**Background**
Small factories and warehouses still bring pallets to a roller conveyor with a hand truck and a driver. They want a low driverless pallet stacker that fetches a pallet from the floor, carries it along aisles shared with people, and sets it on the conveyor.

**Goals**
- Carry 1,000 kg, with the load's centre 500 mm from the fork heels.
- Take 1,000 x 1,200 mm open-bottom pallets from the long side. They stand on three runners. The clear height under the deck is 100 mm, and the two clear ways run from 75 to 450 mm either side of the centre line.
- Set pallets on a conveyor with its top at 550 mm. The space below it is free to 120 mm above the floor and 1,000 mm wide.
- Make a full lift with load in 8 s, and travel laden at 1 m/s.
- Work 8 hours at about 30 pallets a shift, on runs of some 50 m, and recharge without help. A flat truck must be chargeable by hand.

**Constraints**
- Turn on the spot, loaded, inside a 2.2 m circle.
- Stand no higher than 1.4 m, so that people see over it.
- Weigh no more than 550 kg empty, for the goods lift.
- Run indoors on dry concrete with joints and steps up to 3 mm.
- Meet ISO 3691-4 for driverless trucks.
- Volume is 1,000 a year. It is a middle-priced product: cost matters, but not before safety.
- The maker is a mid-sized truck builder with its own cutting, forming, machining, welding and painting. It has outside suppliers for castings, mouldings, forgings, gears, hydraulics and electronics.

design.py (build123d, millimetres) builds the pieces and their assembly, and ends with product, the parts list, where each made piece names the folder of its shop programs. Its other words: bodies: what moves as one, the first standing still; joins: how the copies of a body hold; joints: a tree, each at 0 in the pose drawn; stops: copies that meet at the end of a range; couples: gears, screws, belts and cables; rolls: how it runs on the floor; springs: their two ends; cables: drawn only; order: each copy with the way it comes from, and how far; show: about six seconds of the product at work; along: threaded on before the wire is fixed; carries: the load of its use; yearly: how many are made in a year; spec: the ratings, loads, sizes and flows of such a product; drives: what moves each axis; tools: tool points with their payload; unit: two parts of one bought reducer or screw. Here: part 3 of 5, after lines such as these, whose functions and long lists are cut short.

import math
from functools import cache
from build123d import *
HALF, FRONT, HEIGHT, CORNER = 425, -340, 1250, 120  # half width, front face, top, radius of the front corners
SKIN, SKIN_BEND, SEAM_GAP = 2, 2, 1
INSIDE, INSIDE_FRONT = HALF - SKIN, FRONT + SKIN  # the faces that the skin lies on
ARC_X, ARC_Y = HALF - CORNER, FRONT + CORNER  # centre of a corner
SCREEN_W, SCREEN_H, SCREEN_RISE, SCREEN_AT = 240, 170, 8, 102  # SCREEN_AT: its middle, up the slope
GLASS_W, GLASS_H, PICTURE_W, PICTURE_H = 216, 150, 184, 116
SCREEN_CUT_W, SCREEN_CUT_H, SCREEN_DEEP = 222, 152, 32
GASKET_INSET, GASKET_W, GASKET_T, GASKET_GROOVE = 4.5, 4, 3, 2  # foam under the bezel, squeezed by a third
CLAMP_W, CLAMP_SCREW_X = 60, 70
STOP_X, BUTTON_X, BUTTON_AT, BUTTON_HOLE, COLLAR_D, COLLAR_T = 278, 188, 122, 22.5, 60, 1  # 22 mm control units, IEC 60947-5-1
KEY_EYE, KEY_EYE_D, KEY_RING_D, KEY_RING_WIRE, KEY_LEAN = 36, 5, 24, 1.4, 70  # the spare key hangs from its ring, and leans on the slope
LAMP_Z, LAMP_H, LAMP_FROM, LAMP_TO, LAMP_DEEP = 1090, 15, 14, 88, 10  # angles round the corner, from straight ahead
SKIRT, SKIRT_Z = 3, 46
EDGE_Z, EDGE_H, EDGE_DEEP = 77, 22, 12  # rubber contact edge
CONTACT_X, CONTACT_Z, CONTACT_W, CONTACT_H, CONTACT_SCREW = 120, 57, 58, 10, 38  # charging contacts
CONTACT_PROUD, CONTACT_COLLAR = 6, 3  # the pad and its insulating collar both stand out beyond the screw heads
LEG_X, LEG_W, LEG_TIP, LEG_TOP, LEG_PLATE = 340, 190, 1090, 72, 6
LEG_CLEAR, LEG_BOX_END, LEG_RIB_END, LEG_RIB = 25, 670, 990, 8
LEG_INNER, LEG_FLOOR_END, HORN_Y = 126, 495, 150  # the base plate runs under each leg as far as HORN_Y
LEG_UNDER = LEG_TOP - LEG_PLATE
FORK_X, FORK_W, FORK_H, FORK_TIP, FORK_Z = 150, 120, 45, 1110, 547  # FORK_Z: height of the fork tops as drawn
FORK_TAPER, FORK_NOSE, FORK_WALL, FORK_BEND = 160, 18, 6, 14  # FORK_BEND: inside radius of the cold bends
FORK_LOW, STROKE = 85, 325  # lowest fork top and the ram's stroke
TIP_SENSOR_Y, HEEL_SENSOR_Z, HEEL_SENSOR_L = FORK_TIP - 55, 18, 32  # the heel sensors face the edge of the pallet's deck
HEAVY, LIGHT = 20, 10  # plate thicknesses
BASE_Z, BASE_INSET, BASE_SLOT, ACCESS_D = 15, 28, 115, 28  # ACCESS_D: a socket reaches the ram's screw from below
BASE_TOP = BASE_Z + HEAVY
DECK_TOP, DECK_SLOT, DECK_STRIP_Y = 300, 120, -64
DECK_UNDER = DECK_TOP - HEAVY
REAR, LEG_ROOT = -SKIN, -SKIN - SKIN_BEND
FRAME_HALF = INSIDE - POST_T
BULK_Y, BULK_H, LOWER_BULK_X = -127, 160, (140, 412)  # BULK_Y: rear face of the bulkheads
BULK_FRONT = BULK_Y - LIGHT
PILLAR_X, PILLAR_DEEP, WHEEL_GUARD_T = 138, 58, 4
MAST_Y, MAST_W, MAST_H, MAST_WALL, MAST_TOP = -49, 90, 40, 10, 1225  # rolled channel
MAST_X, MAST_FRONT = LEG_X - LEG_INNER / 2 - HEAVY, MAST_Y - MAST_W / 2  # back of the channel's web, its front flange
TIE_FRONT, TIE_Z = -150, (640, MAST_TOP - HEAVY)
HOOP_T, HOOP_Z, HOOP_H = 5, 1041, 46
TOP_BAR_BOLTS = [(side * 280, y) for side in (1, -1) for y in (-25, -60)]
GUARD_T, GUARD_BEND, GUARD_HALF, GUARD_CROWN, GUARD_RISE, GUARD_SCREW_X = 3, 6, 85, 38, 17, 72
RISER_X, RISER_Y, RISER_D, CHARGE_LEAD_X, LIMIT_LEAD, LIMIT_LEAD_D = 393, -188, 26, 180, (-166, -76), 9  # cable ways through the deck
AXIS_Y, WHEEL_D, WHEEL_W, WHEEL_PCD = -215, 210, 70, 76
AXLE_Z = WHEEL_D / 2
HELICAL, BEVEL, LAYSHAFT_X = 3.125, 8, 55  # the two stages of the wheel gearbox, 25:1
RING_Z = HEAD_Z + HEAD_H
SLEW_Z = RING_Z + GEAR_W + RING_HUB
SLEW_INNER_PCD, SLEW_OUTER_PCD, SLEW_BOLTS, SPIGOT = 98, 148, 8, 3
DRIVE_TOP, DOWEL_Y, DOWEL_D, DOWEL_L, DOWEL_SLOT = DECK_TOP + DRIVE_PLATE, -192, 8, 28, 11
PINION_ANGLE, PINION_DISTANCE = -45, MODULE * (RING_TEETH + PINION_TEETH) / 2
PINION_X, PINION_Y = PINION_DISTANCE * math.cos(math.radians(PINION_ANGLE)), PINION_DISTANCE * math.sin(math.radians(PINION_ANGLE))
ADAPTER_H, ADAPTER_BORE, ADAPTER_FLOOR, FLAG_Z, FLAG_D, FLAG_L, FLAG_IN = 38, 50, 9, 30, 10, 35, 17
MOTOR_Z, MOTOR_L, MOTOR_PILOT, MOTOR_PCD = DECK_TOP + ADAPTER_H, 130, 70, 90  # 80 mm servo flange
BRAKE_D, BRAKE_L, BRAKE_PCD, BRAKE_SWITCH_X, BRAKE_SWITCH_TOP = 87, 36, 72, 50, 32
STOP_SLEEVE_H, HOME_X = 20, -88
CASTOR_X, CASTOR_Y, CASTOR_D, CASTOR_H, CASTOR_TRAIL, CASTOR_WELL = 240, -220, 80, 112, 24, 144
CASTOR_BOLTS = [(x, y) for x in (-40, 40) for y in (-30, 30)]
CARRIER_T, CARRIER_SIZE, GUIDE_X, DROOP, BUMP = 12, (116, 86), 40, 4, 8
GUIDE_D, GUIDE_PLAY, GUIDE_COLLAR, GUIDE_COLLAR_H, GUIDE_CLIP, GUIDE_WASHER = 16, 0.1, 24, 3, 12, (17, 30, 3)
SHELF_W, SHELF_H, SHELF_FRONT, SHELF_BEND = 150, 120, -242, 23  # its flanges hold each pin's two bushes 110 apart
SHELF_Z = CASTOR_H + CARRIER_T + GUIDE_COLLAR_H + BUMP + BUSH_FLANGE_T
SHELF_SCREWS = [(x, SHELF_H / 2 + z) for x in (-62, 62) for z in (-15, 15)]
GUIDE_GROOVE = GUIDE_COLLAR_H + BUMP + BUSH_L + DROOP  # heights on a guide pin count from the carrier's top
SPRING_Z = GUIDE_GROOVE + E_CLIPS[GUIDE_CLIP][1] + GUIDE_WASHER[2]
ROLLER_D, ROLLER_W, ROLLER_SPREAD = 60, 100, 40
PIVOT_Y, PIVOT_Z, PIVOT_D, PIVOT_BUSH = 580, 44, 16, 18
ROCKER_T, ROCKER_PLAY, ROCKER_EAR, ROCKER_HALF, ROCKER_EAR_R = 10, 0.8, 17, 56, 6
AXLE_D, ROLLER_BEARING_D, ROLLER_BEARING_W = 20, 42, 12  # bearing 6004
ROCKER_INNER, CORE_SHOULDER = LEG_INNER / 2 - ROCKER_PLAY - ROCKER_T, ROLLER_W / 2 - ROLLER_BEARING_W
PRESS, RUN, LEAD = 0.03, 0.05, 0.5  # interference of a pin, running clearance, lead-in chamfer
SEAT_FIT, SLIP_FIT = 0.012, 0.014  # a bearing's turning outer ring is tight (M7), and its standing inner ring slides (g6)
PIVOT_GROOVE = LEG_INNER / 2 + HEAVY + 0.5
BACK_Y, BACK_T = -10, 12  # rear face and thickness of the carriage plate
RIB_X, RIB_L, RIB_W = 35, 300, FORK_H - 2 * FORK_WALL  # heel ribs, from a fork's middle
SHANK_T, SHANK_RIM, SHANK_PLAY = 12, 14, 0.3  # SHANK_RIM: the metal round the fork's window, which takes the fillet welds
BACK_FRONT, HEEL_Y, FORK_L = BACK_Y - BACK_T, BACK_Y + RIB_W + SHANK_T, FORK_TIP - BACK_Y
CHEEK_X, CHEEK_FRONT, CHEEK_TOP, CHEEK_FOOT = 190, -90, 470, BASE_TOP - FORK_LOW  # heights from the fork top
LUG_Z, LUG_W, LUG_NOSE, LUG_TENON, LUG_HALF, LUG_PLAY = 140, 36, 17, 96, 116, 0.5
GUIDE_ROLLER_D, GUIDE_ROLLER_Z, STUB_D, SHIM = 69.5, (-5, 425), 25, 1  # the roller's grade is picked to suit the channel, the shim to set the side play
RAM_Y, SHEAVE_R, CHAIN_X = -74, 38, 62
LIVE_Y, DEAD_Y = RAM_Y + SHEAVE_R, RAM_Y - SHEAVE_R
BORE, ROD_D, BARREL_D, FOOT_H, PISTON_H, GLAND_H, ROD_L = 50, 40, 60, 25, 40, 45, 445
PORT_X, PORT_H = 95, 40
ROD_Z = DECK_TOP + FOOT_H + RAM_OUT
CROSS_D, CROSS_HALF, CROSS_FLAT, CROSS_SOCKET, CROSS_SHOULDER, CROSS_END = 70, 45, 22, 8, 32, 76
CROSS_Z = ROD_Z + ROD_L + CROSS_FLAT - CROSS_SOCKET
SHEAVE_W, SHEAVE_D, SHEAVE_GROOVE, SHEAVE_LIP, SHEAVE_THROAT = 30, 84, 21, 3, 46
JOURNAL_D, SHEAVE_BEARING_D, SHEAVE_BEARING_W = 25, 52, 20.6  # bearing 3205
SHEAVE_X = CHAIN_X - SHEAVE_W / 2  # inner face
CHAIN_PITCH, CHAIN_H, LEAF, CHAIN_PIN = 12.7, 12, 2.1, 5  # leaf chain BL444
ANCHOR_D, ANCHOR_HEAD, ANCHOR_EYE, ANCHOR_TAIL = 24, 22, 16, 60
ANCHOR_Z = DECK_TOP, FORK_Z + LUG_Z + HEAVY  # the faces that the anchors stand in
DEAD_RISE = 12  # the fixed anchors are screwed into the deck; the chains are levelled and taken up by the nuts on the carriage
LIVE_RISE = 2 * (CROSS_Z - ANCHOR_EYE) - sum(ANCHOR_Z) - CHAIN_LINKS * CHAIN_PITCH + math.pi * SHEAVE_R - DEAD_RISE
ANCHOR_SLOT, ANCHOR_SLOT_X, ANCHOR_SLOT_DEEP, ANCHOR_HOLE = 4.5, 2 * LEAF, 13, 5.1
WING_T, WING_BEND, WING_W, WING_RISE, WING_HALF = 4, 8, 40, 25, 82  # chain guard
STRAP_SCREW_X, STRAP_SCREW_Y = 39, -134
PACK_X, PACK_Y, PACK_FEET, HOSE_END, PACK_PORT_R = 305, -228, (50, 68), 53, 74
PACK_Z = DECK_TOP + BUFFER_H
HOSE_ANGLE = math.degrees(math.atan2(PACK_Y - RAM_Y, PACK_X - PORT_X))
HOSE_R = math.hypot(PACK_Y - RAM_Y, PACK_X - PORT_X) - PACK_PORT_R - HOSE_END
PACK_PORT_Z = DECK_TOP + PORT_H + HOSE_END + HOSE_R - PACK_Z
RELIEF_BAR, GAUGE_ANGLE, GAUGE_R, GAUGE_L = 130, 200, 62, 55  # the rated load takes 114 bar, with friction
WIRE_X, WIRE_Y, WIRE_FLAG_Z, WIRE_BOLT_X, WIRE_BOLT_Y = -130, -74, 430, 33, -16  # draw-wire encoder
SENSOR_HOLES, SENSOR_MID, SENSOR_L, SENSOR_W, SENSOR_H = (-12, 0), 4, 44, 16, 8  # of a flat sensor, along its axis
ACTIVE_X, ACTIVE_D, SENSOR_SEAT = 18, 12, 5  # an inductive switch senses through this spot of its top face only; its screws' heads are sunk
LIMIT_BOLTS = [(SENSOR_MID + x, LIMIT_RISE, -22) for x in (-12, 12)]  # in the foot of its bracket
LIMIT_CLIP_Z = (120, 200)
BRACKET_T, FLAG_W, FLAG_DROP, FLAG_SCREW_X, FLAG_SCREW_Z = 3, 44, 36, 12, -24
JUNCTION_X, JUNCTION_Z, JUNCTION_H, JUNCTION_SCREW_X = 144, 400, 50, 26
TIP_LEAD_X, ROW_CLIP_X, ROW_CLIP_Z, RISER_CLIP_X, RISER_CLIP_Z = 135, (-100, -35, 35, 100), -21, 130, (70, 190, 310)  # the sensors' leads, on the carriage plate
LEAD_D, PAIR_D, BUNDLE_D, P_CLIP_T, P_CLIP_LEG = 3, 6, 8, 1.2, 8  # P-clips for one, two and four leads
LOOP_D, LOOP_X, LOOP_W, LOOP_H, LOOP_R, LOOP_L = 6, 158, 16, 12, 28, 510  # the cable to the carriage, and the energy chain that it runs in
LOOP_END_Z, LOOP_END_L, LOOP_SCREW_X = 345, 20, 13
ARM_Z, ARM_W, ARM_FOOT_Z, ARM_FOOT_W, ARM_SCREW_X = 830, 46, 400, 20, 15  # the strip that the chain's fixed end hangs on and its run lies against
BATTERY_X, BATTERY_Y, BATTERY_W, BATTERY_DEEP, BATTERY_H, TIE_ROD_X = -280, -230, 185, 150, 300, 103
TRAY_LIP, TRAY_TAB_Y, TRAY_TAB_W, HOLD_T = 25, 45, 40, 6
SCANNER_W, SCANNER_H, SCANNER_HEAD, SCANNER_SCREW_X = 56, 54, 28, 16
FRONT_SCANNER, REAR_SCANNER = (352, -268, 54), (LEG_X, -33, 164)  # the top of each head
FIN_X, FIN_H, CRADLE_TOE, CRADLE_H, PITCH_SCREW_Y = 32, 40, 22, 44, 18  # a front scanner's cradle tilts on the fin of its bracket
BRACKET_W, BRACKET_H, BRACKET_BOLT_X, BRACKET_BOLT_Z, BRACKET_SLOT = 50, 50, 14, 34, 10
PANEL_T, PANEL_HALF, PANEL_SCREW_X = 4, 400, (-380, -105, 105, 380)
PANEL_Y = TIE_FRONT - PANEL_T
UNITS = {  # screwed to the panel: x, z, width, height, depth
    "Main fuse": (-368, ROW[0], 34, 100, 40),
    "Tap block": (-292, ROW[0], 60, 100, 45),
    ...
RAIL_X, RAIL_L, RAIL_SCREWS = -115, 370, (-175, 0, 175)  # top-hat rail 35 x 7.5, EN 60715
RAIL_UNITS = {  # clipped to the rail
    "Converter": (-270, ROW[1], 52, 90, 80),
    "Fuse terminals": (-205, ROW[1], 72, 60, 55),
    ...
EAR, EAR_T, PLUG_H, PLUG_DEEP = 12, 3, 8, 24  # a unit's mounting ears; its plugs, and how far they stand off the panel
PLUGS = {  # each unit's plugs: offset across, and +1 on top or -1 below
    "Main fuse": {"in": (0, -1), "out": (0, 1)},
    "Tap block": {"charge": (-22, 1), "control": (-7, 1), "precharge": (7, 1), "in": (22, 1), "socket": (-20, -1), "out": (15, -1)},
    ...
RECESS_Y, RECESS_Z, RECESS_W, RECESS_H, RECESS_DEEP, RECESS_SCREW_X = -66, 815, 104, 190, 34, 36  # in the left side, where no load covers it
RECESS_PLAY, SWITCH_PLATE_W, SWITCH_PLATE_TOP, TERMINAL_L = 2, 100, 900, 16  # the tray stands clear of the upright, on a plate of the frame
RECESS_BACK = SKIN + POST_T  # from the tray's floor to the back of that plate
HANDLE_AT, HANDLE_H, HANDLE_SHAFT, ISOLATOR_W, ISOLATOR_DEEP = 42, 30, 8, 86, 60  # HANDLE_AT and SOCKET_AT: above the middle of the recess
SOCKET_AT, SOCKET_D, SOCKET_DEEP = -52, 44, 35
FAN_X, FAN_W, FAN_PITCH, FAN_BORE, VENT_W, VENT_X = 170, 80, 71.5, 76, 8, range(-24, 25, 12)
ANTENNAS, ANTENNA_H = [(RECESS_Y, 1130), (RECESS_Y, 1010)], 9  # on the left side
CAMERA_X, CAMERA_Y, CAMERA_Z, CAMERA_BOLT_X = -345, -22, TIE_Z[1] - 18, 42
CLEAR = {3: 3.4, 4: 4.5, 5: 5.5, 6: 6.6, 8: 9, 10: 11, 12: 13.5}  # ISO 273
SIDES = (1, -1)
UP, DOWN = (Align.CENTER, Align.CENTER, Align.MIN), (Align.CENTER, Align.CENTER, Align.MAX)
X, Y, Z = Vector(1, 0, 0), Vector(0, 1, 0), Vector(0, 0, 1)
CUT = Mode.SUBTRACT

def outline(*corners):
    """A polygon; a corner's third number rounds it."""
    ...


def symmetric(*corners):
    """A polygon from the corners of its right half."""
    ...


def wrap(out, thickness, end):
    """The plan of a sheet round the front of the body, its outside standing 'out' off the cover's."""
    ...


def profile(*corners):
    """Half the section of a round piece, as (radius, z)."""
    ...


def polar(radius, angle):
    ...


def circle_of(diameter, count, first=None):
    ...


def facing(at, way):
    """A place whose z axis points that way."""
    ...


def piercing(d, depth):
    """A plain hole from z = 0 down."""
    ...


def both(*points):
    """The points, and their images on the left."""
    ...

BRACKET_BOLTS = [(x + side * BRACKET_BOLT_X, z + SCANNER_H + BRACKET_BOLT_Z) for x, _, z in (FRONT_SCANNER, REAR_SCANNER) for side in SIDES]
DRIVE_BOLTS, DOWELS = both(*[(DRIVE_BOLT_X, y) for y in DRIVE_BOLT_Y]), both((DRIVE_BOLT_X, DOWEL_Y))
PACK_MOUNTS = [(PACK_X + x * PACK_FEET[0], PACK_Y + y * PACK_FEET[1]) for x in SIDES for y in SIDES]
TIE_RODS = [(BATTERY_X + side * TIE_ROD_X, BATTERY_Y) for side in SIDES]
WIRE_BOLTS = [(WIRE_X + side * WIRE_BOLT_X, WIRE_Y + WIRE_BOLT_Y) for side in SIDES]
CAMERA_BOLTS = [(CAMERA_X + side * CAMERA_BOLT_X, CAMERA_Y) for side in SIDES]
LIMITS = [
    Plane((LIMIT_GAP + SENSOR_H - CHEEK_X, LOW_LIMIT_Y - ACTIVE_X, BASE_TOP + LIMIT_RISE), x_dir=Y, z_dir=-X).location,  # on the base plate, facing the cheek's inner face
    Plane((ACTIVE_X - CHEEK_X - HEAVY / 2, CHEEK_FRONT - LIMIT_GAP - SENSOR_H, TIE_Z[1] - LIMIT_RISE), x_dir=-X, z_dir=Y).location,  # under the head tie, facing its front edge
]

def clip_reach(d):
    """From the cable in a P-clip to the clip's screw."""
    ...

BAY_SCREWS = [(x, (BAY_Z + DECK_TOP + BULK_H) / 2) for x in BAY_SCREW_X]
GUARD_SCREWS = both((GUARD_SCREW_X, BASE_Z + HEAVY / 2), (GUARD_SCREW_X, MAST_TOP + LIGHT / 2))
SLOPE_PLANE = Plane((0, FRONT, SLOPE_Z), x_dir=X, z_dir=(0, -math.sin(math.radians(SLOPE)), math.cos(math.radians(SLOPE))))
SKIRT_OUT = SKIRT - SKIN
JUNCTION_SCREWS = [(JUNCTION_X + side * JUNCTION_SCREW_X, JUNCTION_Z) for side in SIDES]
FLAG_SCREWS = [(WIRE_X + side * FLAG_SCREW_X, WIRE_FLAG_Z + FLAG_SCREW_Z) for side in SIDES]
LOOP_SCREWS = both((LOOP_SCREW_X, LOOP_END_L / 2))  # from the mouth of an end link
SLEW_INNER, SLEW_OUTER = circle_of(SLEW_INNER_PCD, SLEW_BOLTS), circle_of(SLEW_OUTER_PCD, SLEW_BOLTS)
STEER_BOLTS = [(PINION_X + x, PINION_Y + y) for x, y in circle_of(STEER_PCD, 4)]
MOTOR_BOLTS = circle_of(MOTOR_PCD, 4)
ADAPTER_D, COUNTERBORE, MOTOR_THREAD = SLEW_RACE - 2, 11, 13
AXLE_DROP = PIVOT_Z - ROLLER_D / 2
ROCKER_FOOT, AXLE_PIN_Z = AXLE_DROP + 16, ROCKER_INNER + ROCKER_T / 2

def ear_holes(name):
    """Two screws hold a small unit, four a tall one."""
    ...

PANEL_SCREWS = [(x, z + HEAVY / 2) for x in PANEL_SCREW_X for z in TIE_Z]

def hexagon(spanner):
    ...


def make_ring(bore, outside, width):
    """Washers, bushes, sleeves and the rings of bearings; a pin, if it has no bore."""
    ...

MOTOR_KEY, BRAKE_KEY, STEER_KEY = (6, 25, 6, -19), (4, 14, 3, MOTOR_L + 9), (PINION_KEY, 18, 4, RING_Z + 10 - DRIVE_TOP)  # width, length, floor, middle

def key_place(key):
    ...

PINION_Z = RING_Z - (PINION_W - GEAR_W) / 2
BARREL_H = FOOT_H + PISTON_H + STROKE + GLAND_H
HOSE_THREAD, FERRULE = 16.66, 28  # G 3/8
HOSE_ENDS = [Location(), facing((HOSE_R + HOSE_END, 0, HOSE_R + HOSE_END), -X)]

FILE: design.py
def make_barrel():
    top, r = BARREL_H, BARREL_D / 2
    with BuildPart() as barrel:
        revolve(profile((0, 0), (r + 5, 0), (r + 5, FOOT_H + 6), (r, FOOT_H + 11), (r, top - 60), (r + 5, top - 55), (r + 5, top - 20), (r - 2, top - 16), (r - 2, top), (0, top)), Axis.Z)
        with Locations(Plane.YZ * Pos(0, 17)):
            Cylinder(12, PORT_X, align=UP)  # burst valve
        with Locations((PORT_X, 0, 17)):
            Box(26, 26, 26)  # elbow
            Cylinder(HOSE_THREAD / 2, PORT_H - 8, align=UP)
            Cylinder(3, PORT_H, align=UP, mode=CUT)
        with Locations(Plane.YZ.offset(18) * Pos(0, 17)):
            Cylinder(3, PORT_X - 18, align=UP, mode=CUT)
        with Locations((19, 0, 14)):
            Cylinder(3, FOOT_H, align=UP, mode=CUT)
        with Locations((0, 0, FOOT_H)):
            Cylinder(BORE / 2, PISTON_H + STROKE, align=UP, mode=CUT)
            Cylinder(ROD_D / 2, top, align=UP, mode=CUT)
        Cylinder(12 / 2, 19, align=UP, mode=CUT)
    return barrel.part


def make_rod():
    piston, r = (BORE - RUN) / 2, (ROD_D - RUN) / 2
    with BuildPart() as rod:
        revolve(profile((0, 0), (piston, 0), (piston, PISTON_H), (r, PISTON_H), (r, ROD_L - 1), (r - 1, ROD_L), (6, ROD_L), (6, ROD_L - 28), (0, ROD_L - 28)), Axis.Z)
    return rod.part


def make_hose():
    """Rises from the origin and turns level toward +x."""
    with BuildPart() as hose:
        with BuildSketch(Plane.XY.offset(HOSE_END)):
            Circle(8)
            Circle(4, mode=CUT)
        revolve(axis=Axis((HOSE_R, 0, HOSE_END), Y), revolution_arc=90)
        with Locations(*HOSE_ENDS):
            with Locations((0, 0, HOSE_END - FERRULE)):
                add(make_ring(8, 16, FERRULE))
    return hose.part


@cache
def make_hose_end():
    with BuildPart() as end:
        extrude(hexagon(22), 19)
        Cylinder(10.5, HOSE_END, align=UP)
        Cylinder(4, HOSE_END, align=UP, mode=CUT)
        with Locations((0, 0, HOSE_END)):
            add(piercing(16, FERRULE), mode=CUT)
        Cylinder(HOSE_THREAD / 2, 9, align=UP, mode=CUT)
    return end.part


TANK_H, BLOCK_H, PUMP_MOTOR_H, PACK_FOOT_T = 172, 56, 156, 4
PACK_SPIGOT, PACK_TIES = 90, circle_of(102, 2, 0)
PUMP_POLE_X, PUMP_POLE_Y, POLE_H = (4, 36), 20, 14
GAUGE_PORT, GAUGE_THREAD = facing((*polar(GAUGE_R, GAUGE_ANGLE), PACK_PORT_Z), polar(1, GAUGE_ANGLE)), 13.16  # G 1/4


def make_pack_tank():
    with BuildPart() as tank:
        with BuildSketch():
            RectangleRounded(*[2 * half + 26 for half in PACK_FEET], 13)
            with GridLocations(*[2 * half for half in PACK_FEET], 2, 2):
                Circle(CLEAR[6] / 2, mode=CUT)
        extrude(amount=PACK_FOOT_T)
        revolve(profile((0, 0), (74, 0), (74, TANK_H, 12), (0, TANK_H)), Axis.Z)
        with Locations(Plane.XZ * Pos(0, TANK_H - 35)):
            Cylinder(14, 84, align=UP)  # filler and breather
        revolve(profile((0, PACK_FOOT_T), (72, PACK_FOOT_T), (72, TANK_H - 2, 10), (0, TANK_H - 2)), Axis.Z, mode=CUT)
        with Locations((0, 0, TANK_H)):
            Cylinder(58, 10, align=DOWN)  # neck
            add(piercing(PACK_SPIGOT, 10), mode=CUT)
        with Locations(*[(x, y, TANK_H) for x, y in PACK_TIES]):
            add(piercing(6, 9), mode=CUT)
    return tank.part


def make_pack_block():
    """Manifold with check, relief and lowering valves; the gear pump and its strainer hang in the tank."""
    port = Rot(0, 0, HOSE_ANGLE + 180) * Plane.YZ.location * Pos(0, PACK_PORT_Z)
    with BuildPart() as block:
        with Locations((0, 0, TANK_H)):
            Cylinder(60, BLOCK_H, align=UP)
            Cylinder(PACK_SPIGOT / 2, 8, align=DOWN)
            Box(58, 58, 70, align=DOWN)
            Cylinder(8, 150, align=DOWN)
        with Locations((0, 0, 22)):
            Cylinder(26, 14)
        with Locations(port):
            Cylinder(13, PACK_PORT_R - 2, align=UP)
            Cylinder(HOSE_THREAD / 2, PACK_PORT_R + 9, align=UP)
            Cylinder(3, PACK_PORT_R + 9, align=UP, mode=CUT)
        with Locations((0, 0, PACK_PORT_Z)):
            add(piercing(6, PACK_PORT_Z - 15), mode=CUT)
        with Locations(Plane.XZ * Pos(-22, PACK_PORT_Z)):
            Cylinder(17, 86, align=UP)  # coil of the lowering valve
            Cylinder(10, 100, align=UP)  # its knob lowers the load by hand
        with Locations(Plane.XZ * Pos(24, PACK_PORT_Z)):
            Cylinder(10, 78, align=UP)  # relief valve
        with Locations(GAUGE_PORT):
            Cylinder(13, 16, align=DOWN)
            add(piercing(GAUGE_THREAD, 14), mode=CUT)
            add(piercing(3, GAUGE_R), mode=CUT)
        with Locations(*[(x, y, TANK_H + BLOCK_H) for x, y in PACK_TIES]):
            add(piercing(CLEAR[6], BLOCK_H), mode=CUT)
    return block.part


def make_pressure_sensor():
    """Weighs the load by the ram's pressure; it seats on z = 0."""
    with BuildPart() as sensor:
        extrude(hexagon(22), 10)
        revolve(profile((1.5, -12), (GAUGE_THREAD / 2, -12), (GAUGE_THREAD / 2, 0), (10.5, 0), (10.5, GAUGE_L - 12), (6, GAUGE_L - 12), (6, GAUGE_L), (0, GAUGE_L), (0, 0), (1.5, 0)), Axis.Z)
    return sensor.part


def make_pack_motor():
    with BuildPart() as motor:
        revolve(profile((0, 0), (57, 0), (57, PUMP_MOTOR_H - 30), (59, PUMP_MOTOR_H - 30), (59, PUMP_MOTOR_H, 2), (0, PUMP_MOTOR_H)), Axis.Z)
        with Locations(*[(x, PUMP_POLE_Y, PUMP_MOTOR_H) for x in PUMP_POLE_X]):
            Cylinder(7, POLE_H, align=UP)  # terminals
        with Locations(*[(x, y, PUMP_MOTOR_H) for x, y in PACK_TIES]):
            add(piercing(CLEAR[6], PUMP_MOTOR_H), mode=CUT)
    return motor.part


def leaves(links):
    """The outlines of those links of a chain, across x."""
    with BuildSketch() as row:
        with Locations(*[(0, (k + 0.5) * CHAIN_PITCH) for k in links]):
            SlotCenterToCenter(CHAIN_PITCH, CHAIN_H, rotation=90)
    return Plane.YZ * row.sketch

@cache
def make_chain(links):
    """A run of leaf chain up z from the anchor's pin; it begins and ends with an inner link."""
    inner, outer = leaves(range(0, links, 2)), leaves(range(1, links, 2))
    with BuildPart() as chain:
        with Locations(*[facing((0, 0, k * CHAIN_PITCH), X) for k in range(1, links)]):
            Cylinder(CHAIN_PIN / 2, 9.4 * LEAF)
        for row, start, thick in ((outer, -4, 0.9), (inner, -3, 2), (outer, -0.9, 1.8), (inner, 1, 2), (outer, 3.1, 0.9)):
            extrude(Pos(start * LEAF) * row, thick * LEAF, dir=X)
        with Locations(facing((ANCHOR_D / 2, 0, 0), X)):
            add(piercing(ANCHOR_HOLE, ANCHOR_D), mode=CUT)
    return chain.part


@cache
def make_anchor_pin():
    r = CHAIN_PIN / 2
    with BuildPart() as pin:
        revolve(profile((0, 2), (4, 2), (4, 0), (r, 0), (r, -ANCHOR_D - 0.2), (2, -ANCHOR_D - 0.2), (2, -ANCHOR_D - 0.95), (r, -ANCHOR_D - 0.95), (r, -ANCHOR_D - 3), (0, -ANCHOR_D - 3)), Axis.Z)
    return pin.part


GUIDE_ROLLER_X = MAST_X - MAST_WALL - 24.5 - CHEEK_X - HEAVY - SHIM  # from the stub's shoulder to the roller's ring


@cache
def make_guide_roller_stub():
    """Stub, inner race and side-thrust roller of a combined bearing; its shoulder lies on z = 0."""
    end = GUIDE_ROLLER_X + 22
    with BuildPart() as stub:
        revolve(profile((5, 1 - HEAVY), (STUB_D / 2 - LEAD, 1 - HEAVY), (STUB_D / 2, 1.5 - HEAVY), (STUB_D / 2, 0), (24, 0), (24, GUIDE_ROLLER_X - 0.1), (21, GUIDE_ROLLER_X - 0.1), (21, end), (0, end), (0, 2), (5, 2)), Axis.Z)
        with Locations(Plane.XZ * Pos(0, end + 2.3 - 10)):
            Cylinder(10, 14)
    return stub.part


def make_wire_encoder():
    with BuildPart() as encoder:
        with BuildSketch():
            with Locations((0, WIRE_BOLT_Y)):
                RectangleRounded(78, 20, 4)
            with Locations(*[(x - WIRE_X, y - WIRE_Y) for x, y in WIRE_BOLTS]):
                Circle(CLEAR[4] / 2, mode=CUT)
        extrude(amount=4)
        with Locations((0, -19, 0)):
            Box(52, 54, 62, align=UP)
        Cylinder(5, 76, align=UP)  # the wire leaves here
    return encoder.part


def make_junction_box():
    with BuildPart() as box:
        with BuildSketch():
            RectangleRounded(64, 20, 4)
            with Locations(*[(x - JUNCTION_X, 0) for x, _ in JUNCTION_SCREWS]):
                Circle(CLEAR[4] / 2, mode=CUT)
        extrude(amount=EAR_T)
        Box(40, JUNCTION_H, 24, align=UP)
    return box.part


@cache
def make_loop_end():
    """An end link of the energy chain, which grips the cable; its back lies on z = 0, and the chain leaves at y = 0."""
    with BuildPart() as end:
        with BuildSketch():
            with Locations((0, LOOP_END_L / 2)):
                SlotCenterToCenter(2 * LOOP_SCREW_X, 10)
            with Locations(*LOOP_SCREWS):
                Circle(CLEAR[4] / 2, mode=CUT)
        extrude(amount=EAR_T)
        Box(LOOP_W, LOOP_END_L, LOOP_H, align=(Align.CENTER, Align.MIN, Align.MIN))
        with Locations(facing((0, LOOP_END_L, LOOP_H / 2), Y)):
            add(piercing(LOOP_D, LOOP_END_L), mode=CUT)
    return end.part


def make_heel_sensor():
    with BuildPart() as sensor:
        revolve(profile((0, -1), (6, -1), (6, 4 - HEEL_SENSOR_L), (5, 4 - HEEL_SENSOR_L), (5, -HEEL_SENSOR_L), (0, -HEEL_SENSOR_L)), Axis.Z)
    return sensor.part


# ================================================================ bought: wheels
CASTOR_PLATE = 5


@cache
def make_castor_plate():
    with BuildPart() as plate:
        with BuildSketch():
            RectangleRounded(100, 84, 8)
            with Locations(*CASTOR_BOLTS):
                Circle(CLEAR[8] / 2, mode=CUT)
        extrude(amount=-CASTOR_PLATE)
        Cylinder(31, 17, align=DOWN)
        Cylinder(8, 24, align=DOWN)
    return plate.part


@cache
def make_castor_fork():
    axle = CASTOR_D / 2 - CASTOR_H
    with BuildPart() as fork:
        extrude(Plane.YZ * outline((-26, -17), (30, -17), (CASTOR_TRAIL + 14, axle - 13, 10), (CASTOR_TRAIL - 12, axle - 13, 10), (-26, -27)), 27, both=True)
        with Locations((0, 0, -24)):
            Box(44, 120, CASTOR_H, align=DOWN, mode=CUT)
        with Locations((0, 0, -17)):
            Cylinder(33, 7, align=DOWN)
            Cylinder(8 + RUN, 7, align=DOWN, mode=CUT)
        with Locations(Plane.YZ * Pos(CASTOR_TRAIL, axle)):
            Cylinder(6, 60)
    return fork.part


@cache
def make_castor_wheel():
    r = CASTOR_D / 2
    with BuildPart() as wheel:
        revolve(profile((6 + RUN, -21.8), (14, -21.8), (14, -20), (r, -20, 5), (r, 20, 5), (14, 20), (14, 21.8), (6 + RUN, 21.8)), Axis.Z)
    return wheel.part


ROLLER_TREAD = 6


@cache
def make_roller_core():
    half, seat, floor = ROLLER_W / 2, (ROLLER_BEARING_D - SEAT_FIT) / 2, CORE_SHOULDER
    with BuildPart() as core:
        revolve(profile((seat, -half), (ROLLER_D / 2 - ROLLER_TREAD, -half), (ROLLER_D / 2 - ROLLER_TREAD, half), (seat, half), (seat, floor), (seat - 2.5, floor), (seat - 2.5, -floor), (seat, -floor)), Axis.Z)
    return core.part


# ================================================================ bought: console and bumper
def gasket_line(width):
    """A strip of that width, which runs round under the bezel."""
    w, h = SCREEN_W - 2 * GASKET_INSET, SCREEN_H - 2 * GASKET_INSET
    with BuildSketch() as strip:
        RectangleRounded(w + width, h + width, 3 + width / 2)
        RectangleRounded(w - width, h - width, 3 - width / 2, mode=CUT)
    return strip.sketch


def make_screen_gasket():
    """At its free thickness, from the floor of its groove."""
    with BuildPart() as gasket:
        extrude(gasket_line(GASKET_W), GASKET_T, dir=-Z)
    return gasket.part


def make_screen_case():
    with BuildPart() as case:
        with BuildSketch():
            RectangleRounded(SCREEN_W, SCREEN_H, 5)
        extrude(amount=SCREEN_RISE)
        chamfer(case.edges().group_by(Axis.Z)[-1], 2)
        with BuildSketch():
            RectangleRounded(SCREEN_CUT_W - 1, SCREEN_CUT_H - 1, 3)
        extrude(amount=1 - SCREEN_DEEP)
        extrude(gasket_line(GASKET_W + 1), GASKET_GROOVE, dir=Z, mode=CUT)
        with Locations((0, 0, SCREEN_RISE)):
            Box(GLASS_W, GLASS_H, 3, align=DOWN, mode=CUT)
        with Locations(*both((CLAMP_SCREW_X, 0, 1 - SCREEN_DEEP))):
            Cylinder(4, 1, align=DOWN)
        with Locations(*both((CLAMP_SCREW_X, 0, -SCREEN_DEEP))):
            Cylinder(4 / 2, 10, align=UP, mode=CUT)
    return case.part


def make_screen_frame():
    with BuildPart() as frame:
        Box(GLASS_W, GLASS_H, 2.5, align=UP)
        Box(PICTURE_W + 2, PICTURE_H + 2, 2.5, align=UP, mode=CUT)
    return frame.part


def make_screen_display():
    with BuildPart() as display:
        Box(PICTURE_W, PICTURE_H, 2.5, align=UP)
    return display.part


@cache
def make_control_body(rim):
    """Bezel and M22 barrel of a control unit; it seats on z = 0."""
    with BuildPart() as body:
        revolve(profile((0, -16), (11, -16), (11, 0), (15, 0), (15, rim - 1.5), (13.5, rim), (9.5, rim), (9.5, 2), (0, 2)), Axis.Z)
    return body.part


@cache
def make_control_nut():
    with BuildPart() as nut:
        Cylinder(14.5, 6, align=DOWN)
        Cylinder(11, 6, align=DOWN, mode=CUT)
        with PolarLocations(14.8, 8):
            Cylinder(1.5, 6, align=DOWN, mode=CUT)
    return nut.part


@cache
def make_contact_block():
    with BuildPart() as block:
        Box(30, 30, 8, align=DOWN)
        Cylinder(11, 4, align=DOWN, mode=CUT)
        with Locations(*both((5, 0, -8))):
            Box(9.7, 38, 26, align=DOWN)
    return block.part


@cache
def make_stop_head():
    with BuildPart() as head:
        revolve(profile((0, 2), (9.5, 2), (9.5, 22), (19, 22, 1.5), (19, 36, 8), (0, 36)), Axis.Z)
    return head.part


def make_key_lock():
    """The lock's barrel, with the key in it."""
    with BuildPart() as lock:
        with Locations((0, 0, 2)):
            Cylinder(9.5, 9, align=UP)
            Box(2, 8, 22, align=UP)
        with BuildSketch(Plane.YZ):
            with Locations((0, 31)):
                RectangleRounded(24, 20, 7)
            with Locations((0, KEY_EYE)):
                Circle(KEY_EYE_D / 2, mode=CUT)
        extrude(amount=1, both=True)
    return lock.part


def make_key_ring():
    with BuildPart() as ring:
        Torus(KEY_RING_D / 2, KEY_RING_WIRE / 2)
    return ring.part


def make_spare_key():
    """About its eye, with the blade along x."""
    with BuildPart() as key:
        with BuildSketch():
            with Locations((5, 0)):
                Circle(9)
            add(outline((10, -3), (30, -3), (33, 0, 1), (30, 3), (10, 3)))
            Circle(KEY_EYE_D / 2, mode=CUT)
        extrude(amount=1, both=True)
    return key.part


@cache
def make_led_strip():
    """Stuck to the inside of the lens."""
    half = (LAMP_TO - LAMP_FROM) / 2 - 2
    with BuildPart() as strip:
        with BuildSketch(Plane.XZ.rotated((0, 0, -half))):
            with Locations((CORNER - LAMP_DEEP, LAMP_H / 2)):
                Rectangle(3, 10, align=(Align.MAX, Align.CENTER))
        revolve(axis=Axis.Z, revolution_arc=2 * half)
    return strip.part


def make_contact_edge():
    half, reach = EDGE_H / 2, SKIRT_OUT + EDGE_DEEP
    with BuildPart() as edge:
        with BuildSketch(Plane.XY.offset(EDGE_Z - half)):
            add(wrap(reach, EDGE_DEEP, LEG_ROOT - SEAM_GAP))
        extrude(amount=EDGE_H)
        outside = lambda e: all(abs(v.X) > HALF + reach - 0.1 or v.Y < FRONT - reach + 0.1 for v in e.vertices())
        fillet([e for e in edge.edges().filter_by(Plane.XY) if outside(e)], 7)
    return edge.part


@cache
def make_contact_holder():
    """It seats behind the skirt on z = 0; its collar lines the slot."""
    with BuildPart() as holder:
        Box(2 * CONTACT_SCREW + 12, 20, 16, align=DOWN)
        with BuildSketch():
            SlotOverall(CONTACT_W + 3.5, CONTACT_H + 3.5)
            SlotOverall(CONTACT_W, CONTACT_H, mode=CUT)
        extrude(amount=SKIRT + CONTACT_COLLAR)
        with Locations(*both((CONTACT_SCREW, 0))):
            add(piercing(4, 11), mode=CUT)
    return holder.part


@cache
def make_contact_pad():
    with BuildPart() as pad:
        with BuildSketch():
            SlotOverall(CONTACT_W, CONTACT_H)
        extrude(amount=SKIRT + CONTACT_PROUD)
    return pad.part


# ================================================================ bought: electrics
SCANNER_SCREWS = both((SCANNER_SCREW_X, 0))


@cache
def make_scanner():
    """Hangs head down: at the front it looks out between skirt and shoe, at the rear through a window over the leg."""
    with BuildPart() as scanner:
        with BuildSketch():
            RectangleRounded(SCANNER_W, SCANNER_W, 7)
        extrude(amount=SCANNER_H)
        revolve(profile((0, 0), (25, 0), (23, -SCANNER_HEAD, 4), (0, -SCANNER_HEAD)), Axis.Z)
        with Locations(*[(x, y, SCANNER_H) for x, y in SCANNER_SCREWS]):
            add(piercing(4, 8), mode=CUT)
    return scanner.part


POLE_X, POLE_Y = 65, PANEL_Y - PLUG_DEEP - BATTERY_Y


def make_battery():
    with BuildPart() as battery:
        with BuildSketch():
            RectangleRounded(BATTERY_W, BATTERY_DEEP, 8)
        extrude(amount=BATTERY_H)
        chamfer(battery.edges().group_by(Axis.Z)[0], 3)
        with Locations((0, -45, BATTERY_H)):  # grip
            Box(90, 26, 22, align=DOWN, mode=CUT)
        with Locations(*both((POLE_X, POLE_Y, BATTERY_H))):
            Cylinder(11, POLE_H, align=UP)
        with Locations((0, POLE_Y, BATTERY_H)):
            Cylinder(7, POLE_H, align=UP)  # plug of the management board
    return battery.part


@cache
def make_unit(name):
    """An electrical unit with its plugs, its back on z = 0; a clipped one stands on the rail."""
    _, _, w, h, deep = {**UNITS, **RAIL_UNITS}[name]
    with BuildPart() as unit:
        with BuildSketch():
            RectangleRounded(w, h, 3)
        extrude(amount=deep)
        with Locations(*[(x, side * (h + PLUG_H) / 2, PLUG_DEEP) for x, side in PLUGS[name].values()]):
            Box(13, PLUG_H, 12)
        if name in UNITS:
            with BuildSketch():
                Rectangle(w + 2 * EAR, h if h > 80 else 24)
                with Locations(*ear_holes(name)):
                    Circle(CLEAR[4] / 2, mode=CUT)
            extrude(amount=EAR_T)
        else:  # hooks round the rail's lips
            extrude(Plane.YZ * symmetric((h / 2, 0), (h / 2, 4), (14, 4), (14, 6.5), (17.5, 6.5), (17.5, 7.5)), w, both=True, mode=CUT)
        with Locations((0, 0, deep)):
            if name in ("Traction drive", "Steering drive", "Pump controller", "Computer"):  # cooling fins
                with GridLocations(10, 0, w // 10 - 1, 1):
                    Box(6, h, 9, align=DOWN, mode=CUT)
            elif name in ("Fuse terminals", "Safety controller"):  # a row of modules
                with GridLocations(18, 0, w // 18 - 1, 1):
                    Box(1, h, 12, align=DOWN, mode=CUT)
            elif name == "Speaker":
                Cone(12, 30, 14, align=DOWN, mode=CUT)
            elif name.endswith("contactor"):
                Cylinder(w / 2 - 4, 14, align=UP)  # coil
        if name == "Ceiling camera":
            with Locations(facing((0, 0, deep / 2), Y)):
                Cylinder(11, HEIGHT - UNITS[name][1] - 1, align=UP)  # lens
    return unit.part


ISOLATOR_IN_Z = INSIDE - RECESS_DEEP + UNITS["Main fuse"][0]  # behind the floor of the recess, in line with the fuse's grommet
TERMINALS = [facing((ISOLATOR_W / 2, 0, -ISOLATOR_IN_Z), X), facing((0, 0, -RECESS_BACK - ISOLATOR_DEEP), -Z)]
SOCKET_BACK = RECESS_BACK + SOCKET_DEEP


def make_isolator():
    """Its face lies behind the switch plate, and takes the handle's barrel and shaft; the screws of its shrouded terminals face up."""
    with BuildPart() as switch:
        with BuildSketch(Plane.XY.offset(-RECESS_BACK)):
            RectangleRounded(ISOLATOR_W, 66, 4)
        extrude(amount=-ISOLATOR_DEEP)
        with Locations(*TERMINALS):
            Box(18, 18, TERMINAL_L, align=UP)
        with Locations(*[facing((terminal * Pos(0, 0, TERMINAL_L - 7)).position + 9 * Y, Y) for terminal in TERMINALS]):
            add(piercing(9, 3), mode=CUT)
        add(piercing(36, 20), mode=CUT)
        Box(HANDLE_SHAFT + 0.2, HANDLE_SHAFT + 0.2, 32, align=DOWN, mode=CUT)
        with Locations(*both((RECESS_SCREW_X, 0, -RECESS_BACK))):
            add(piercing(4, 10), mode=CUT)
    return switch.part


def make_isolator_handle():
    """It seats on the floor of the recess at z = 0; a padlock goes through its grip."""
    with BuildPart() as handle:
        revolve(profile((0, -16), (11, -16), (11, 0), (27, 0), (27, 2), (0, 2)), Axis.Z)
        with BuildSketch():
            SlotOverall(50, 12, rotation=90)
        extrude(amount=HANDLE_H)
        Box(HANDLE_SHAFT, HANDLE_SHAFT, 30, align=DOWN)
        with Locations(facing((6, -12, 12), X)):
            add(piercing(7, 12), mode=CUT)
    return handle.part


def make_charging_socket():
    """Its flange lies behind the switch plate, and its cap stands out into the recess."""
    with BuildPart() as socket:
        with BuildSketch(Plane.XY.offset(-RECESS_BACK)):
            RectangleRounded(ISOLATOR_W, SOCKET_D + 10, 12)
            with Locations(*both((RECESS_SCREW_X, 0))):
                Circle(4 / 2, mode=CUT)
        extrude(amount=-10)
        revolve(profile((0, -SOCKET_BACK), (SOCKET_D / 2, -SOCKET_BACK), (SOCKET_D / 2, 20, 3), (0, 20)), Axis.Z)
    return socket.part


def make_rail():
    with BuildPart() as rail:
        extrude(Plane.YZ * outline((-13.5, 0), (13.5, 0), (13.5, 6.5), (17.5, 6.5), (17.5, 7.5), (12.5, 7.5), (12.5, 1), (-12.5, 1), (-12.5, 7.5), (-17.5, 7.5), (-17.5, 6.5), (-13.5, 6.5)), RAIL_L / 2, both=True)
        with Locations(*[(x, 0, 1) for x in RAIL_SCREWS]):
            add(piercing(CLEAR[4], 1), mode=CUT)
    return rail.part


def make_fan():
    with BuildPart() as fan:
        with BuildSketch():
            RectangleRounded(FAN_W, FAN_W, 4)
            Circle(FAN_BORE / 2, mode=CUT)
            with GridLocations(FAN_PITCH, FAN_PITCH, 2, 2):
                Circle(4.3 / 2, mode=CUT)
        extrude(amount=25)
        Cylinder(17, 23, align=UP)
        for angle in (45, 135):
            Box(FAN_BORE + 1, 4, 3, rotation=(0, 0, angle), align=UP)
        with PolarLocations(26, 7):
            with Locations((0, 0, 14)):
                Box(21, 20, 1.2, rotation=(40, 0, 0))
    return fan.part


@cache
def make_aerial():
    with BuildPart() as aerial:
        revolve(profile((0, -14), (6, -14), (6, 0), (23, 0), (21, ANTENNA_H, 5), (0, ANTENNA_H)), Axis.Z)
    return aerial.part


def make_pallet_camera():
    """Hangs under the head tie, and looks along the forks."""
    with BuildPart() as camera:
        with BuildSketch():
            RectangleRounded(96, 20, 4)
            with Locations(*[(x - CAMERA_X, 0) for x, _ in CAMERA_BOLTS]):
                Circle(CLEAR[4] / 2, mode=CUT)
        extrude(amount=-EAR_T)
        Box(70, 32, 34, align=DOWN)
        with Locations(*[facing((x, 16, CAMERA_Z - TIE_Z[1]), Y) for x in (-18, 18)]):
            Cylinder(8, 3, align=UP)
    return camera.part


# ================================================================ where each copy stands
def across(x, y=0, z=0, side=1):
    """A place whose z axis lies across the machine, and whose x axis lies along it."""
    return Plane((x, y, z), x_dir=Y, z_dir=side * X).location


def frontward(x, y, z):
    """A place whose z axis points to the front, and whose y axis points up."""
    return Plane((x, y, z), x_dir=X, z_dir=-Y).location


def on_panel(x, z, off=0):
    return frontward(x, PANEL_Y - off, z)


def lifted(places, by):
    return [place * Pos(0, 0, by) for place in places]


def spread(place, points, z=0):
    return [place * Pos(x, y, z) for x, y in points]


HOME, FLIP = Location(), Rot(180, 0, 0)
STEERING, DECK = Pos(0, AXIS_Y, 0), Pos(0, 0, DECK_TOP)
WHEEL, MOTOR, STEER_MOTOR = across(0, AXIS_Y, AXLE_Z), Pos(0, AXIS_Y, MOTOR_Z), Pos(PINION_X, AXIS_Y + PINION_Y, DRIVE_TOP)
STEER_SHAFT = STEER_MOTOR * Rot(0, 0, PINION_ANGLE + 180)
STOP_BOLTS = [point for point in SLEW_OUTER if 0 < point[0] < SLEW_OUTER_PCD / 4]  # the flag meets their sleeves at 104 degrees
HOSE = Pos(PORT_X, RAM_Y, DECK_TOP + PORT_H) * Rot(0, 0, HOSE_ANGLE)
PACK, BATTERY = Pos(PACK_X, PACK_Y, PACK_Z), Pos(BATTERY_X, BATTERY_Y, DECK_TOP + SKIN)
SHEAVES = [across(side * SHEAVE_X, RAM_Y, CROSS_Z, side) for side in SIDES]
STUBS = [Plane((side * (CHEEK_X + HEAVY + SHIM), MAST_Y, FORK_Z + z), x_dir=Z, z_dir=side * X).location for side in SIDES for z in GUIDE_ROLLER_Z]
ANCHOR_SEATS = [Pos(side * CHAIN_X, y, z) for y, z in zip((DEAD_Y, LIVE_Y), ANCHOR_Z) for side in SIDES]
ANCHORS = lifted(ANCHOR_SEATS[:2], DEAD_RISE) + lifted(ANCHOR_SEATS[2:], LIVE_RISE)
EYES = lifted(ANCHORS, ANCHOR_EYE)
CASTORS = [Pos(side * CASTOR_X, CASTOR_Y, CASTOR_H) for side in SIDES]
CASTOR_AXLES = [across(side * CASTOR_X, CASTOR_Y + CASTOR_TRAIL, CASTOR_D / 2) for side in SIDES]
GUIDES = [castor * Pos(side * GUIDE_X, 0, CARRIER_T) for castor in CASTORS for side in SIDES]
SHELVES = [Pos(side * CASTOR_X, CASTOR_Y, SHELF_Z) for side in SIDES]
PIVOTS = [across(side * LEG_X, PIVOT_Y, PIVOT_Z) for side in SIDES]
ROCKER_PLATES = [pivot * Pos(0, 0, z) for pivot in PIVOTS for z in (ROCKER_INNER, -ROCKER_INNER - ROCKER_T)]
ROLLERS = [pivot * Pos(side * ROLLER_SPREAD, -AXLE_DROP) for pivot in PIVOTS for side in SIDES]
ROLLER_BEARINGS = [roller * turn * Pos(0, 0, CORE_SHOULDER) for roller in ROLLERS for turn in (HOME, FLIP)]
TIP_SENSORS = [Plane((side * FORK_X, TIP_SENSOR_Y, FORK_Z - FORK_WALL), x_dir=Y, z_dir=-Z).location for side in SIDES]
RIB_PLANES = [side * FORK_X + way * RIB_X - LIGHT / 2 for side in SIDES for way in SIDES]
HOME_SWITCH = Pos(HOME_X, AXIS_Y, DRIVE_TOP)
P_CLIPS = {
    PAIR_D: [frontward(x, BACK_FRONT, FORK_Z + ROW_CLIP_Z) * Rot(0, 0, 90) for x in ROW_CLIP_X],
    BUNDLE_D: [frontward(RISER_CLIP_X, BACK_FRONT, FORK_Z + z) * Rot(0, 0, 180) for z in RISER_CLIP_Z],
    LEAD_D: [Plane((LIMIT_LEAD[0], MAST_FRONT, z), x_dir=X, z_dir=Y).location for z in LIMIT_CLIP_Z],
}
ARM = Plane((LOOP_X, MAST_FRONT, 0), x_dir=-X, z_dir=Y).location
LOOP_ENDS = [frontward(LOOP_X, BACK_FRONT, FORK_Z + LOOP_END_Z), ARM * Pos(0, ARM_Z, PANEL_T)]
SCANNERS = [Pos(at) * Rot(0, 0, side * 45) for at, side in zip(both(FRONT_SCANNER), SIDES)] + [Pos(at) for at in both(REAR_SCANNER)]
CRADLES = [Pos(x, y, z + SCANNER_H) * Rot(0, 0, turn) for (x, y, z), turn in zip(both(FRONT_SCANNER), (0, 180))]
FRONT_BRACKETS = [Pos(x, BULK_FRONT, z + SCANNER_H + BRACKET_BOLT_Z) * Rot(0, turn, 0) for (x, _, z), turn in zip(both(FRONT_SCANNER), (0, 180))]
REAR_BRACKETS = [Pos(x, BULK_Y, z + SCANNER_H) for x, _, z in both(REAR_SCANNER)]
RECESS = Plane((RECESS_DEEP - INSIDE, RECESS_Y, RECESS_Z), x_dir=-Y, z_dir=-X).location
ISOLATOR_AT, SOCKET = RECESS * Pos(0, HANDLE_AT), RECESS * Pos(0, SOCKET_AT)
SCREEN = SLOPE_PLANE.location * Pos(0, SCREEN_AT)
CONTROL_X = {"stop left": -STOP_X, "stop right": STOP_X, "start": -BUTTON_X, "key": BUTTON_X}
CONTROLS = [SLOPE_PLANE.location * Pos(x, BUTTON_AT, COLLAR_T) for x in CONTROL_X.values()]
KEY_HANG, KEY_WAY = (KEY_EYE_D - KEY_RING_WIRE) / 2 - 0.06, -Vector(0, *polar(1, KEY_LEAN))
KEY_RING = (CONTROLS[3] * Pos(0, 0, KEY_EYE)).position - Z * (KEY_HANG + KEY_RING_D / 2)
LAMPS = [Pos(side * ARC_X, ARC_Y, LAMP_Z) * Rot(0, 0, side * (LAMP_FROM + LAMP_TO) / 2 - 90) for side in SIDES]
CONTACTS = [frontward(side * CONTACT_X, INSIDE_FRONT, CONTACT_Z) for side in SIDES]
CAMERA = Pos(CAMERA_X, CAMERA_Y, TIE_Z[1])


def sensor_screws(sensors, seat=SENSOR_SEAT):
    return [sensor * Pos(x, 0, seat) for sensor in sensors for x in SENSOR_HOLES]


def clip_screws(*sizes):
    return [clip * Pos(clip_reach(d), 0, 2 * P_CLIP_T) for d in sizes for clip in P_CLIPS[d]]


PLACES = {
    # frame
    "Base plate": [Pos(0, 0, BASE_Z)],
    "Frame side": [across(side * (LEG_X + way * (LEG_INNER + HEAVY) / 2) - HEAVY / 2) for side in SIDES for way in (-1, 1)],
    "Leg top": [Pos(LEG_X, 0, LEG_UNDER), Pos(-LEG_X, 0, LEG_TOP) * Rot(0, 180, 0)],
    "Leg floor": [Pos(side * LEG_X, HORN_Y, LEG_CLEAR) for side in SIDES],
    "Leg end": [frontward(side * LEG_X, LEG_BOX_END, LEG_UNDER) for side in SIDES],
    "Mast channel": [Pos(side * MAST_X, MAST_Y, BASE_TOP) * Rot(0, 0, side * 90) for side in SIDES],
    "Lower bulkhead": [frontward(0, BULK_Y, 0), Plane((0, BULK_FRONT, 0), x_dir=-X, z_dir=Y).location],
    "Wheel guard": [frontward(0, MAST_FRONT, BASE_TOP)],
    "Pillar": [across(side * PILLAR_X - HEAVY / 2) for side in SIDES],
    "Deck": [Pos(0, 0, DECK_UNDER)],
    "Bulkhead": [frontward(0, BULK_Y, DECK_TOP)],
    "Middle tie": [Pos(0, 0, TIE_Z[0])],
    "Head tie": [Pos(0, 0, TIE_Z[1])],
    "Seam post": [across(FRAME_HALF), across(-INSIDE)],
    "Hoop": [Pos(0, 0, HOOP_Z)],
    "Scanner shoe": [Pos(x, y, BASE_Z) for x, y, _ in both(FRONT_SCANNER)],
    "Switch plate": lifted([RECESS], -RECESS_BACK),
    "Top bar": [Pos(0, 0, MAST_TOP)],
    "Top bar screw": spread(HOME, TOP_BAR_BOLTS, MAST_TOP + LIGHT),
    "Top buffer": [Pos(side * (CHEEK_X + HEAVY / 2), MAST_Y, MAST_TOP) * FLIP for side in SIDES],
    "Mast guard": [HOME],
    "Guard screw": [facing((x, GUARD_T, z), Y) for x, z in GUARD_SCREWS],
    "Bay wall": [frontward(0, BULK_FRONT, 0)],
    "Bay wall screw": [frontward(x, BULK_FRONT - PANEL_T, z) for x, z in BAY_SCREWS],
    # load rollers
    "Rocker plate": ROCKER_PLATES,
    "Rocker bush": ROCKER_PLATES,
    "Roller axle": ROLLERS,
    "Roller core": ROLLERS,
    "Roller tread": ROLLERS,
    "Roller bearing inner": ROLLER_BEARINGS,
    "Roller bearing outer": ROLLER_BEARINGS,
    "Axle shim": lifted(ROLLER_BEARINGS, ROLLER_BEARING_W),
    "Axle pin": [roller * facing((0, AXLE_DROP - ROCKER_FOOT, side * AXLE_PIN_Z), -Y) for roller in ROLLERS for side in SIDES],
    "Rocker pin": PIVOTS,
    "Rocker clip": [pivot * turn * Pos(0, 0, PIVOT_GROOVE) for pivot in PIVOTS for turn in (HOME, FLIP)],
    # castors
    "Castor shelf": SHELVES,
    "Shelf screw": [frontward(side * CASTOR_X + x, BULK_FRONT - LIGHT, SHELF_Z + z) for side in SIDES for x, z in SHELF_SCREWS],
    "Castor carrier": CASTORS,
    "Guide pin": GUIDES,
    "Castor spring": lifted(GUIDES, SPRING_Z),
    "Guide bush": [shelf * Pos(side * GUIDE_X, 0, z) * turn for shelf in SHELVES for z, turn in ((0, FLIP), (SHELF_H, HOME)) for side in SIDES],
    "Guide clip": lifted(GUIDES, GUIDE_GROOVE),
    "Guide washer": lifted(GUIDES, SPRING_Z - GUIDE_WASHER[2]),
    "Castor plate": CASTORS,
    "Castor fork": CASTORS,
    "Castor wheel": CASTOR_AXLES,
    "Castor screw": [place * FLIP for castor in CASTORS for place in spread(castor, CASTOR_BOLTS, -CASTOR_PLATE)],
    # steered drive
    "Gearbox housing": [STEERING],
    "Gearbox input": [STEERING],
    "Gearbox layshaft": [STEERING * Pos(LAYSHAFT_X, 0)],
    "Gearbox output": [WHEEL],
    "Wheel centre": [WHEEL],
    "Drive tyre": [WHEEL],
    "Wheel screw": [place * FLIP for place in spread(WHEEL, circle_of(WHEEL_PCD, 5), -2)],
    "Ring gear": [STEERING * Pos(0, 0, RING_Z)],
    "Slewing inner ring": [STEERING * Pos(0, 0, SLEW_Z)],
    "Slewing outer ring": [STEERING * Pos(0, 0, SLEW_Z)],
    "Motor adapter": [STEERING * DECK],
    "Adapter screw": spread(STEERING * DECK, SLEW_INNER, ADAPTER_FLOOR),
    "Steering flag": [facing((FLAG_IN - ADAPTER_D / 2, AXIS_Y, DECK_TOP + FLAG_Z), -X)],
    "Drive plate": [STEERING * DECK],
    "Slewing screw": spread(STEERING, [point for point in SLEW_OUTER if point not in STOP_BOLTS], DRIVE_TOP),
    "Stop sleeve": spread(STEERING, STOP_BOLTS, DRIVE_TOP),
    "Stop screw": spread(STEERING, STOP_BOLTS, DRIVE_TOP + STOP_SLEEVE_H),
    "Traction stator": [MOTOR],
    "Traction rotor": [MOTOR],

    "Motor key": [MOTOR * key_place(MOTOR_KEY)],
    "Motor screw": spread(MOTOR, MOTOR_BOLTS, 10),
    "Brake key": [MOTOR * key_place(BRAKE_KEY)],
    "Brake disc": lifted([MOTOR], MOTOR_L),
    "Brake body": lifted([MOTOR], MOTOR_L),
    "Encoder case": lifted([MOTOR], MOTOR_L + BRAKE_L),
    "Encoder hub": lifted([MOTOR], MOTOR_L + BRAKE_L),
    "Brake screw": spread(MOTOR, circle_of(BRAKE_PCD, 3, 0), MOTOR_L + BRAKE_L + 1),
    "Steering motor": [STEER_MOTOR],
    "Steering shaft": [STEER_SHAFT],
    "Steering motor screw": spread(STEERING, STEER_BOLTS, DRIVE_TOP + 10),
    "Pinion key": [STEER_SHAFT * key_place(STEER_KEY)],
    "Pinion": lifted([STEER_SHAFT], PINION_Z - DRIVE_TOP),
    "Pinion clip": [STEER_SHAFT * Pos(0, 0, PINION_Z - DRIVE_TOP) * FLIP],
    "Home switch": [HOME_SWITCH],
    "Home switch screw": sensor_screws([HOME_SWITCH]),
    "Drive dowel": spread(HOME, DOWELS, DRIVE_TOP - DOWEL_L),
    "Drive screw": spread(HOME, DRIVE_BOLTS, DRIVE_TOP),
    # carriage
    "Carriage plate": [frontward(0, BACK_Y, FORK_Z)],
    "Cheek": [across(CHEEK_X, 0, FORK_Z), across(-CHEEK_X - HEAVY, 0, FORK_Z)],
    "Fork shank": [frontward(side * FORK_X, HEEL_Y, FORK_Z) for side in SIDES],
    "Heel rib": [across(x, BACK_Y, FORK_Z - FORK_WALL - RIB_W) for x in RIB_PLANES] + [Plane((x, BACK_Y + RIB_W, FORK_Z), x_dir=Z, z_dir=X).location for x in RIB_PLANES],
    "Chain lug": [Pos(0, LIVE_Y, FORK_Z + LUG_Z)],
    "Fork": [Pos(side * FORK_X, BACK_Y, FORK_Z) for side in SIDES],
    "Fork floor": [Pos(side * FORK_X, BACK_Y, FORK_Z - FORK_H) for side in SIDES],
    "Fork nose": [frontward(side * FORK_X, FORK_TIP, FORK_Z - FORK_WALL) for side in SIDES],
    "Guide roller stub": STUBS,
    "Guide roller": lifted(STUBS, GUIDE_ROLLER_X),
    "Roller shim": lifted(STUBS, -SHIM),
    "Stub washer": [stub * FLIP * Pos(0, 0, SHIM + HEAVY) for stub in STUBS],
    "Stub screw": [stub * FLIP * Pos(0, 0, SHIM + HEAVY + 6) for stub in STUBS],
    "Tip sensor": TIP_SENSORS,
    "Tip sensor screw": sensor_screws(TIP_SENSORS, SENSOR_H),
    "Pallet sensor": [facing((side * FORK_X, HEEL_Y, FORK_Z + HEEL_SENSOR_Z), Y) for side in SIDES],
    "Sensor nut": [facing((side * FORK_X, HEEL_Y - SHANK_T, FORK_Z + HEEL_SENSOR_Z), -Y) for side in SIDES],
    "Junction box": [frontward(JUNCTION_X, BACK_FRONT, FORK_Z + JUNCTION_Z)],
    "Junction screw": [frontward(x, BACK_FRONT - EAR_T, FORK_Z + z) for x, z in JUNCTION_SCREWS],
    "Wire flag": [Pos(WIRE_X, BACK_FRONT, FORK_Z + WIRE_FLAG_Z)],
    "Flag screw": [frontward(x, BACK_FRONT - BRACKET_T, FORK_Z + z) for x, z in FLAG_SCREWS],
    # lift
    "Cylinder barrel": [Pos(0, RAM_Y, DECK_TOP)],
    "Cylinder rod": [Pos(0, RAM_Y, ROD_Z)],
    "Cylinder screw": [Pos(0, RAM_Y, DECK_UNDER) * FLIP],
    "Ram strap": [Pos(0, RAM_Y, TIE_Z[0] + HEAVY)],
    "Strap screw": spread(HOME, both((STRAP_SCREW_X, STRAP_SCREW_Y)), TIE_Z[0] + HEAVY + HOLD_T),
    "Crosshead": [Plane((0, RAM_Y, CROSS_Z), x_dir=Z, z_dir=X).location],
    "Sheave": SHEAVES,
    "Sheave bearing inner": lifted(SHEAVES, SHEAVE_LIP),
    "Sheave bearing outer": lifted(SHEAVES, SHEAVE_LIP),
    "Sheave clip": lifted(SHEAVES, SHEAVE_LIP + SHEAVE_BEARING_W),
    "Journal clip": lifted(SHEAVES, SHEAVE_LIP + SHEAVE_BEARING_W),
    "Chain guard": [Pos(0, RAM_Y, CROSS_Z + CROSS_FLAT)],
    "Crosshead bolt": [Pos(0, RAM_Y, CROSS_Z + CROSS_FLAT + WING_T)],
    "Chain anchor": ANCHORS,
    "Anchor lock nut": ANCHOR_SEATS,
    "Anchor nut": [seat * FLIP * Pos(0, 0, HEAVY) for seat in ANCHOR_SEATS[2:]],
    "Fixed chain run": EYES[:2],
    "Lifting chain run": EYES[2:],
    "Anchor pin": [eye * across(side * ANCHOR_D / 2, side=side) for eye, side in zip(EYES, 2 * SIDES)],
    "Anchor clip": [eye * across(-side * (ANCHOR_D / 2 + 0.2), side=-side) for eye, side in zip(EYES, 2 * SIDES)],
    "Pack buffer": spread(DECK, PACK_MOUNTS),
    "Pack tank": [PACK],
    "Pack block": [PACK],
    "Pressure sensor": [PACK * GAUGE_PORT],
    "Pack motor": lifted([PACK], TANK_H + BLOCK_H),
    "Pack tie bolt": spread(PACK, PACK_TIES, TANK_H + BLOCK_H + PUMP_MOTOR_H),
    "Pack screw": spread(HOME, PACK_MOUNTS, PACK_Z + PACK_FOOT_T),
    "Hose": [HOSE],
    "Hose end": [HOSE * end for end in HOSE_ENDS],
    "Height encoder": [Pos(WIRE_X, WIRE_Y, DECK_TOP)],
    "Height encoder screw": spread(DECK, WIRE_BOLTS, 4),
    "Limit switch": LIMITS,
    "Limit switch screw": sensor_screws(LIMITS),
    "Limit bracket": LIMITS,
    "Limit bracket screw": [limit * facing((x, y - BRACKET_T, z), -Y) for limit in LIMITS for x, y, z in LIMIT_BOLTS],
    "Lead clip": P_CLIPS[LEAD_D],
    "Lead clip screw": clip_screws(LEAD_D),
    # battery, sensors and panel
    "Battery tray": lifted([BATTERY], -SKIN),
    "Battery": [BATTERY],
    "Battery bar": lifted([BATTERY], BATTERY_H),
    "Tie rod": spread(DECK, TIE_RODS, BATTERY_H + 20),
    "Tray nut": spread(DECK, TIE_RODS, SKIN),
    "Battery nut": spread(DECK, TIE_RODS, SKIN + BATTERY_H + HOLD_T),
    "Scanner bracket": FRONT_BRACKETS,
    "Scanner cradle": CRADLES,
    "Cradle screw": [cradle * facing((FIN_X + PANEL_T, side * PITCH_SCREW_Y, BRACKET_BOLT_Z), X) for cradle in CRADLES for side in SIDES],
    "Rear scanner bracket": REAR_BRACKETS,
    "Scanner": SCANNERS,
    "Scanner screw": [place for scanner in SCANNERS for place in spread(scanner, SCANNER_SCREWS, SCANNER_H + PANEL_T)],
    "Bracket screw": [facing((x, y, z), way) for bolts, y, way in ((BRACKET_BOLTS[:2], BULK_FRONT - PANEL_T, -Y), (BRACKET_BOLTS[2:], BULK_Y + PANEL_T, Y)) for x, z in both(*bolts)],
    "Pallet camera": [CAMERA],
    "Camera screw": [place * FLIP for place in spread(HOME, CAMERA_BOLTS, TIE_Z[1] - EAR_T)],
    "Panel": [frontward(0, TIE_FRONT, 0)],
    "Panel screw": [on_panel(*point) for point in PANEL_SCREWS],
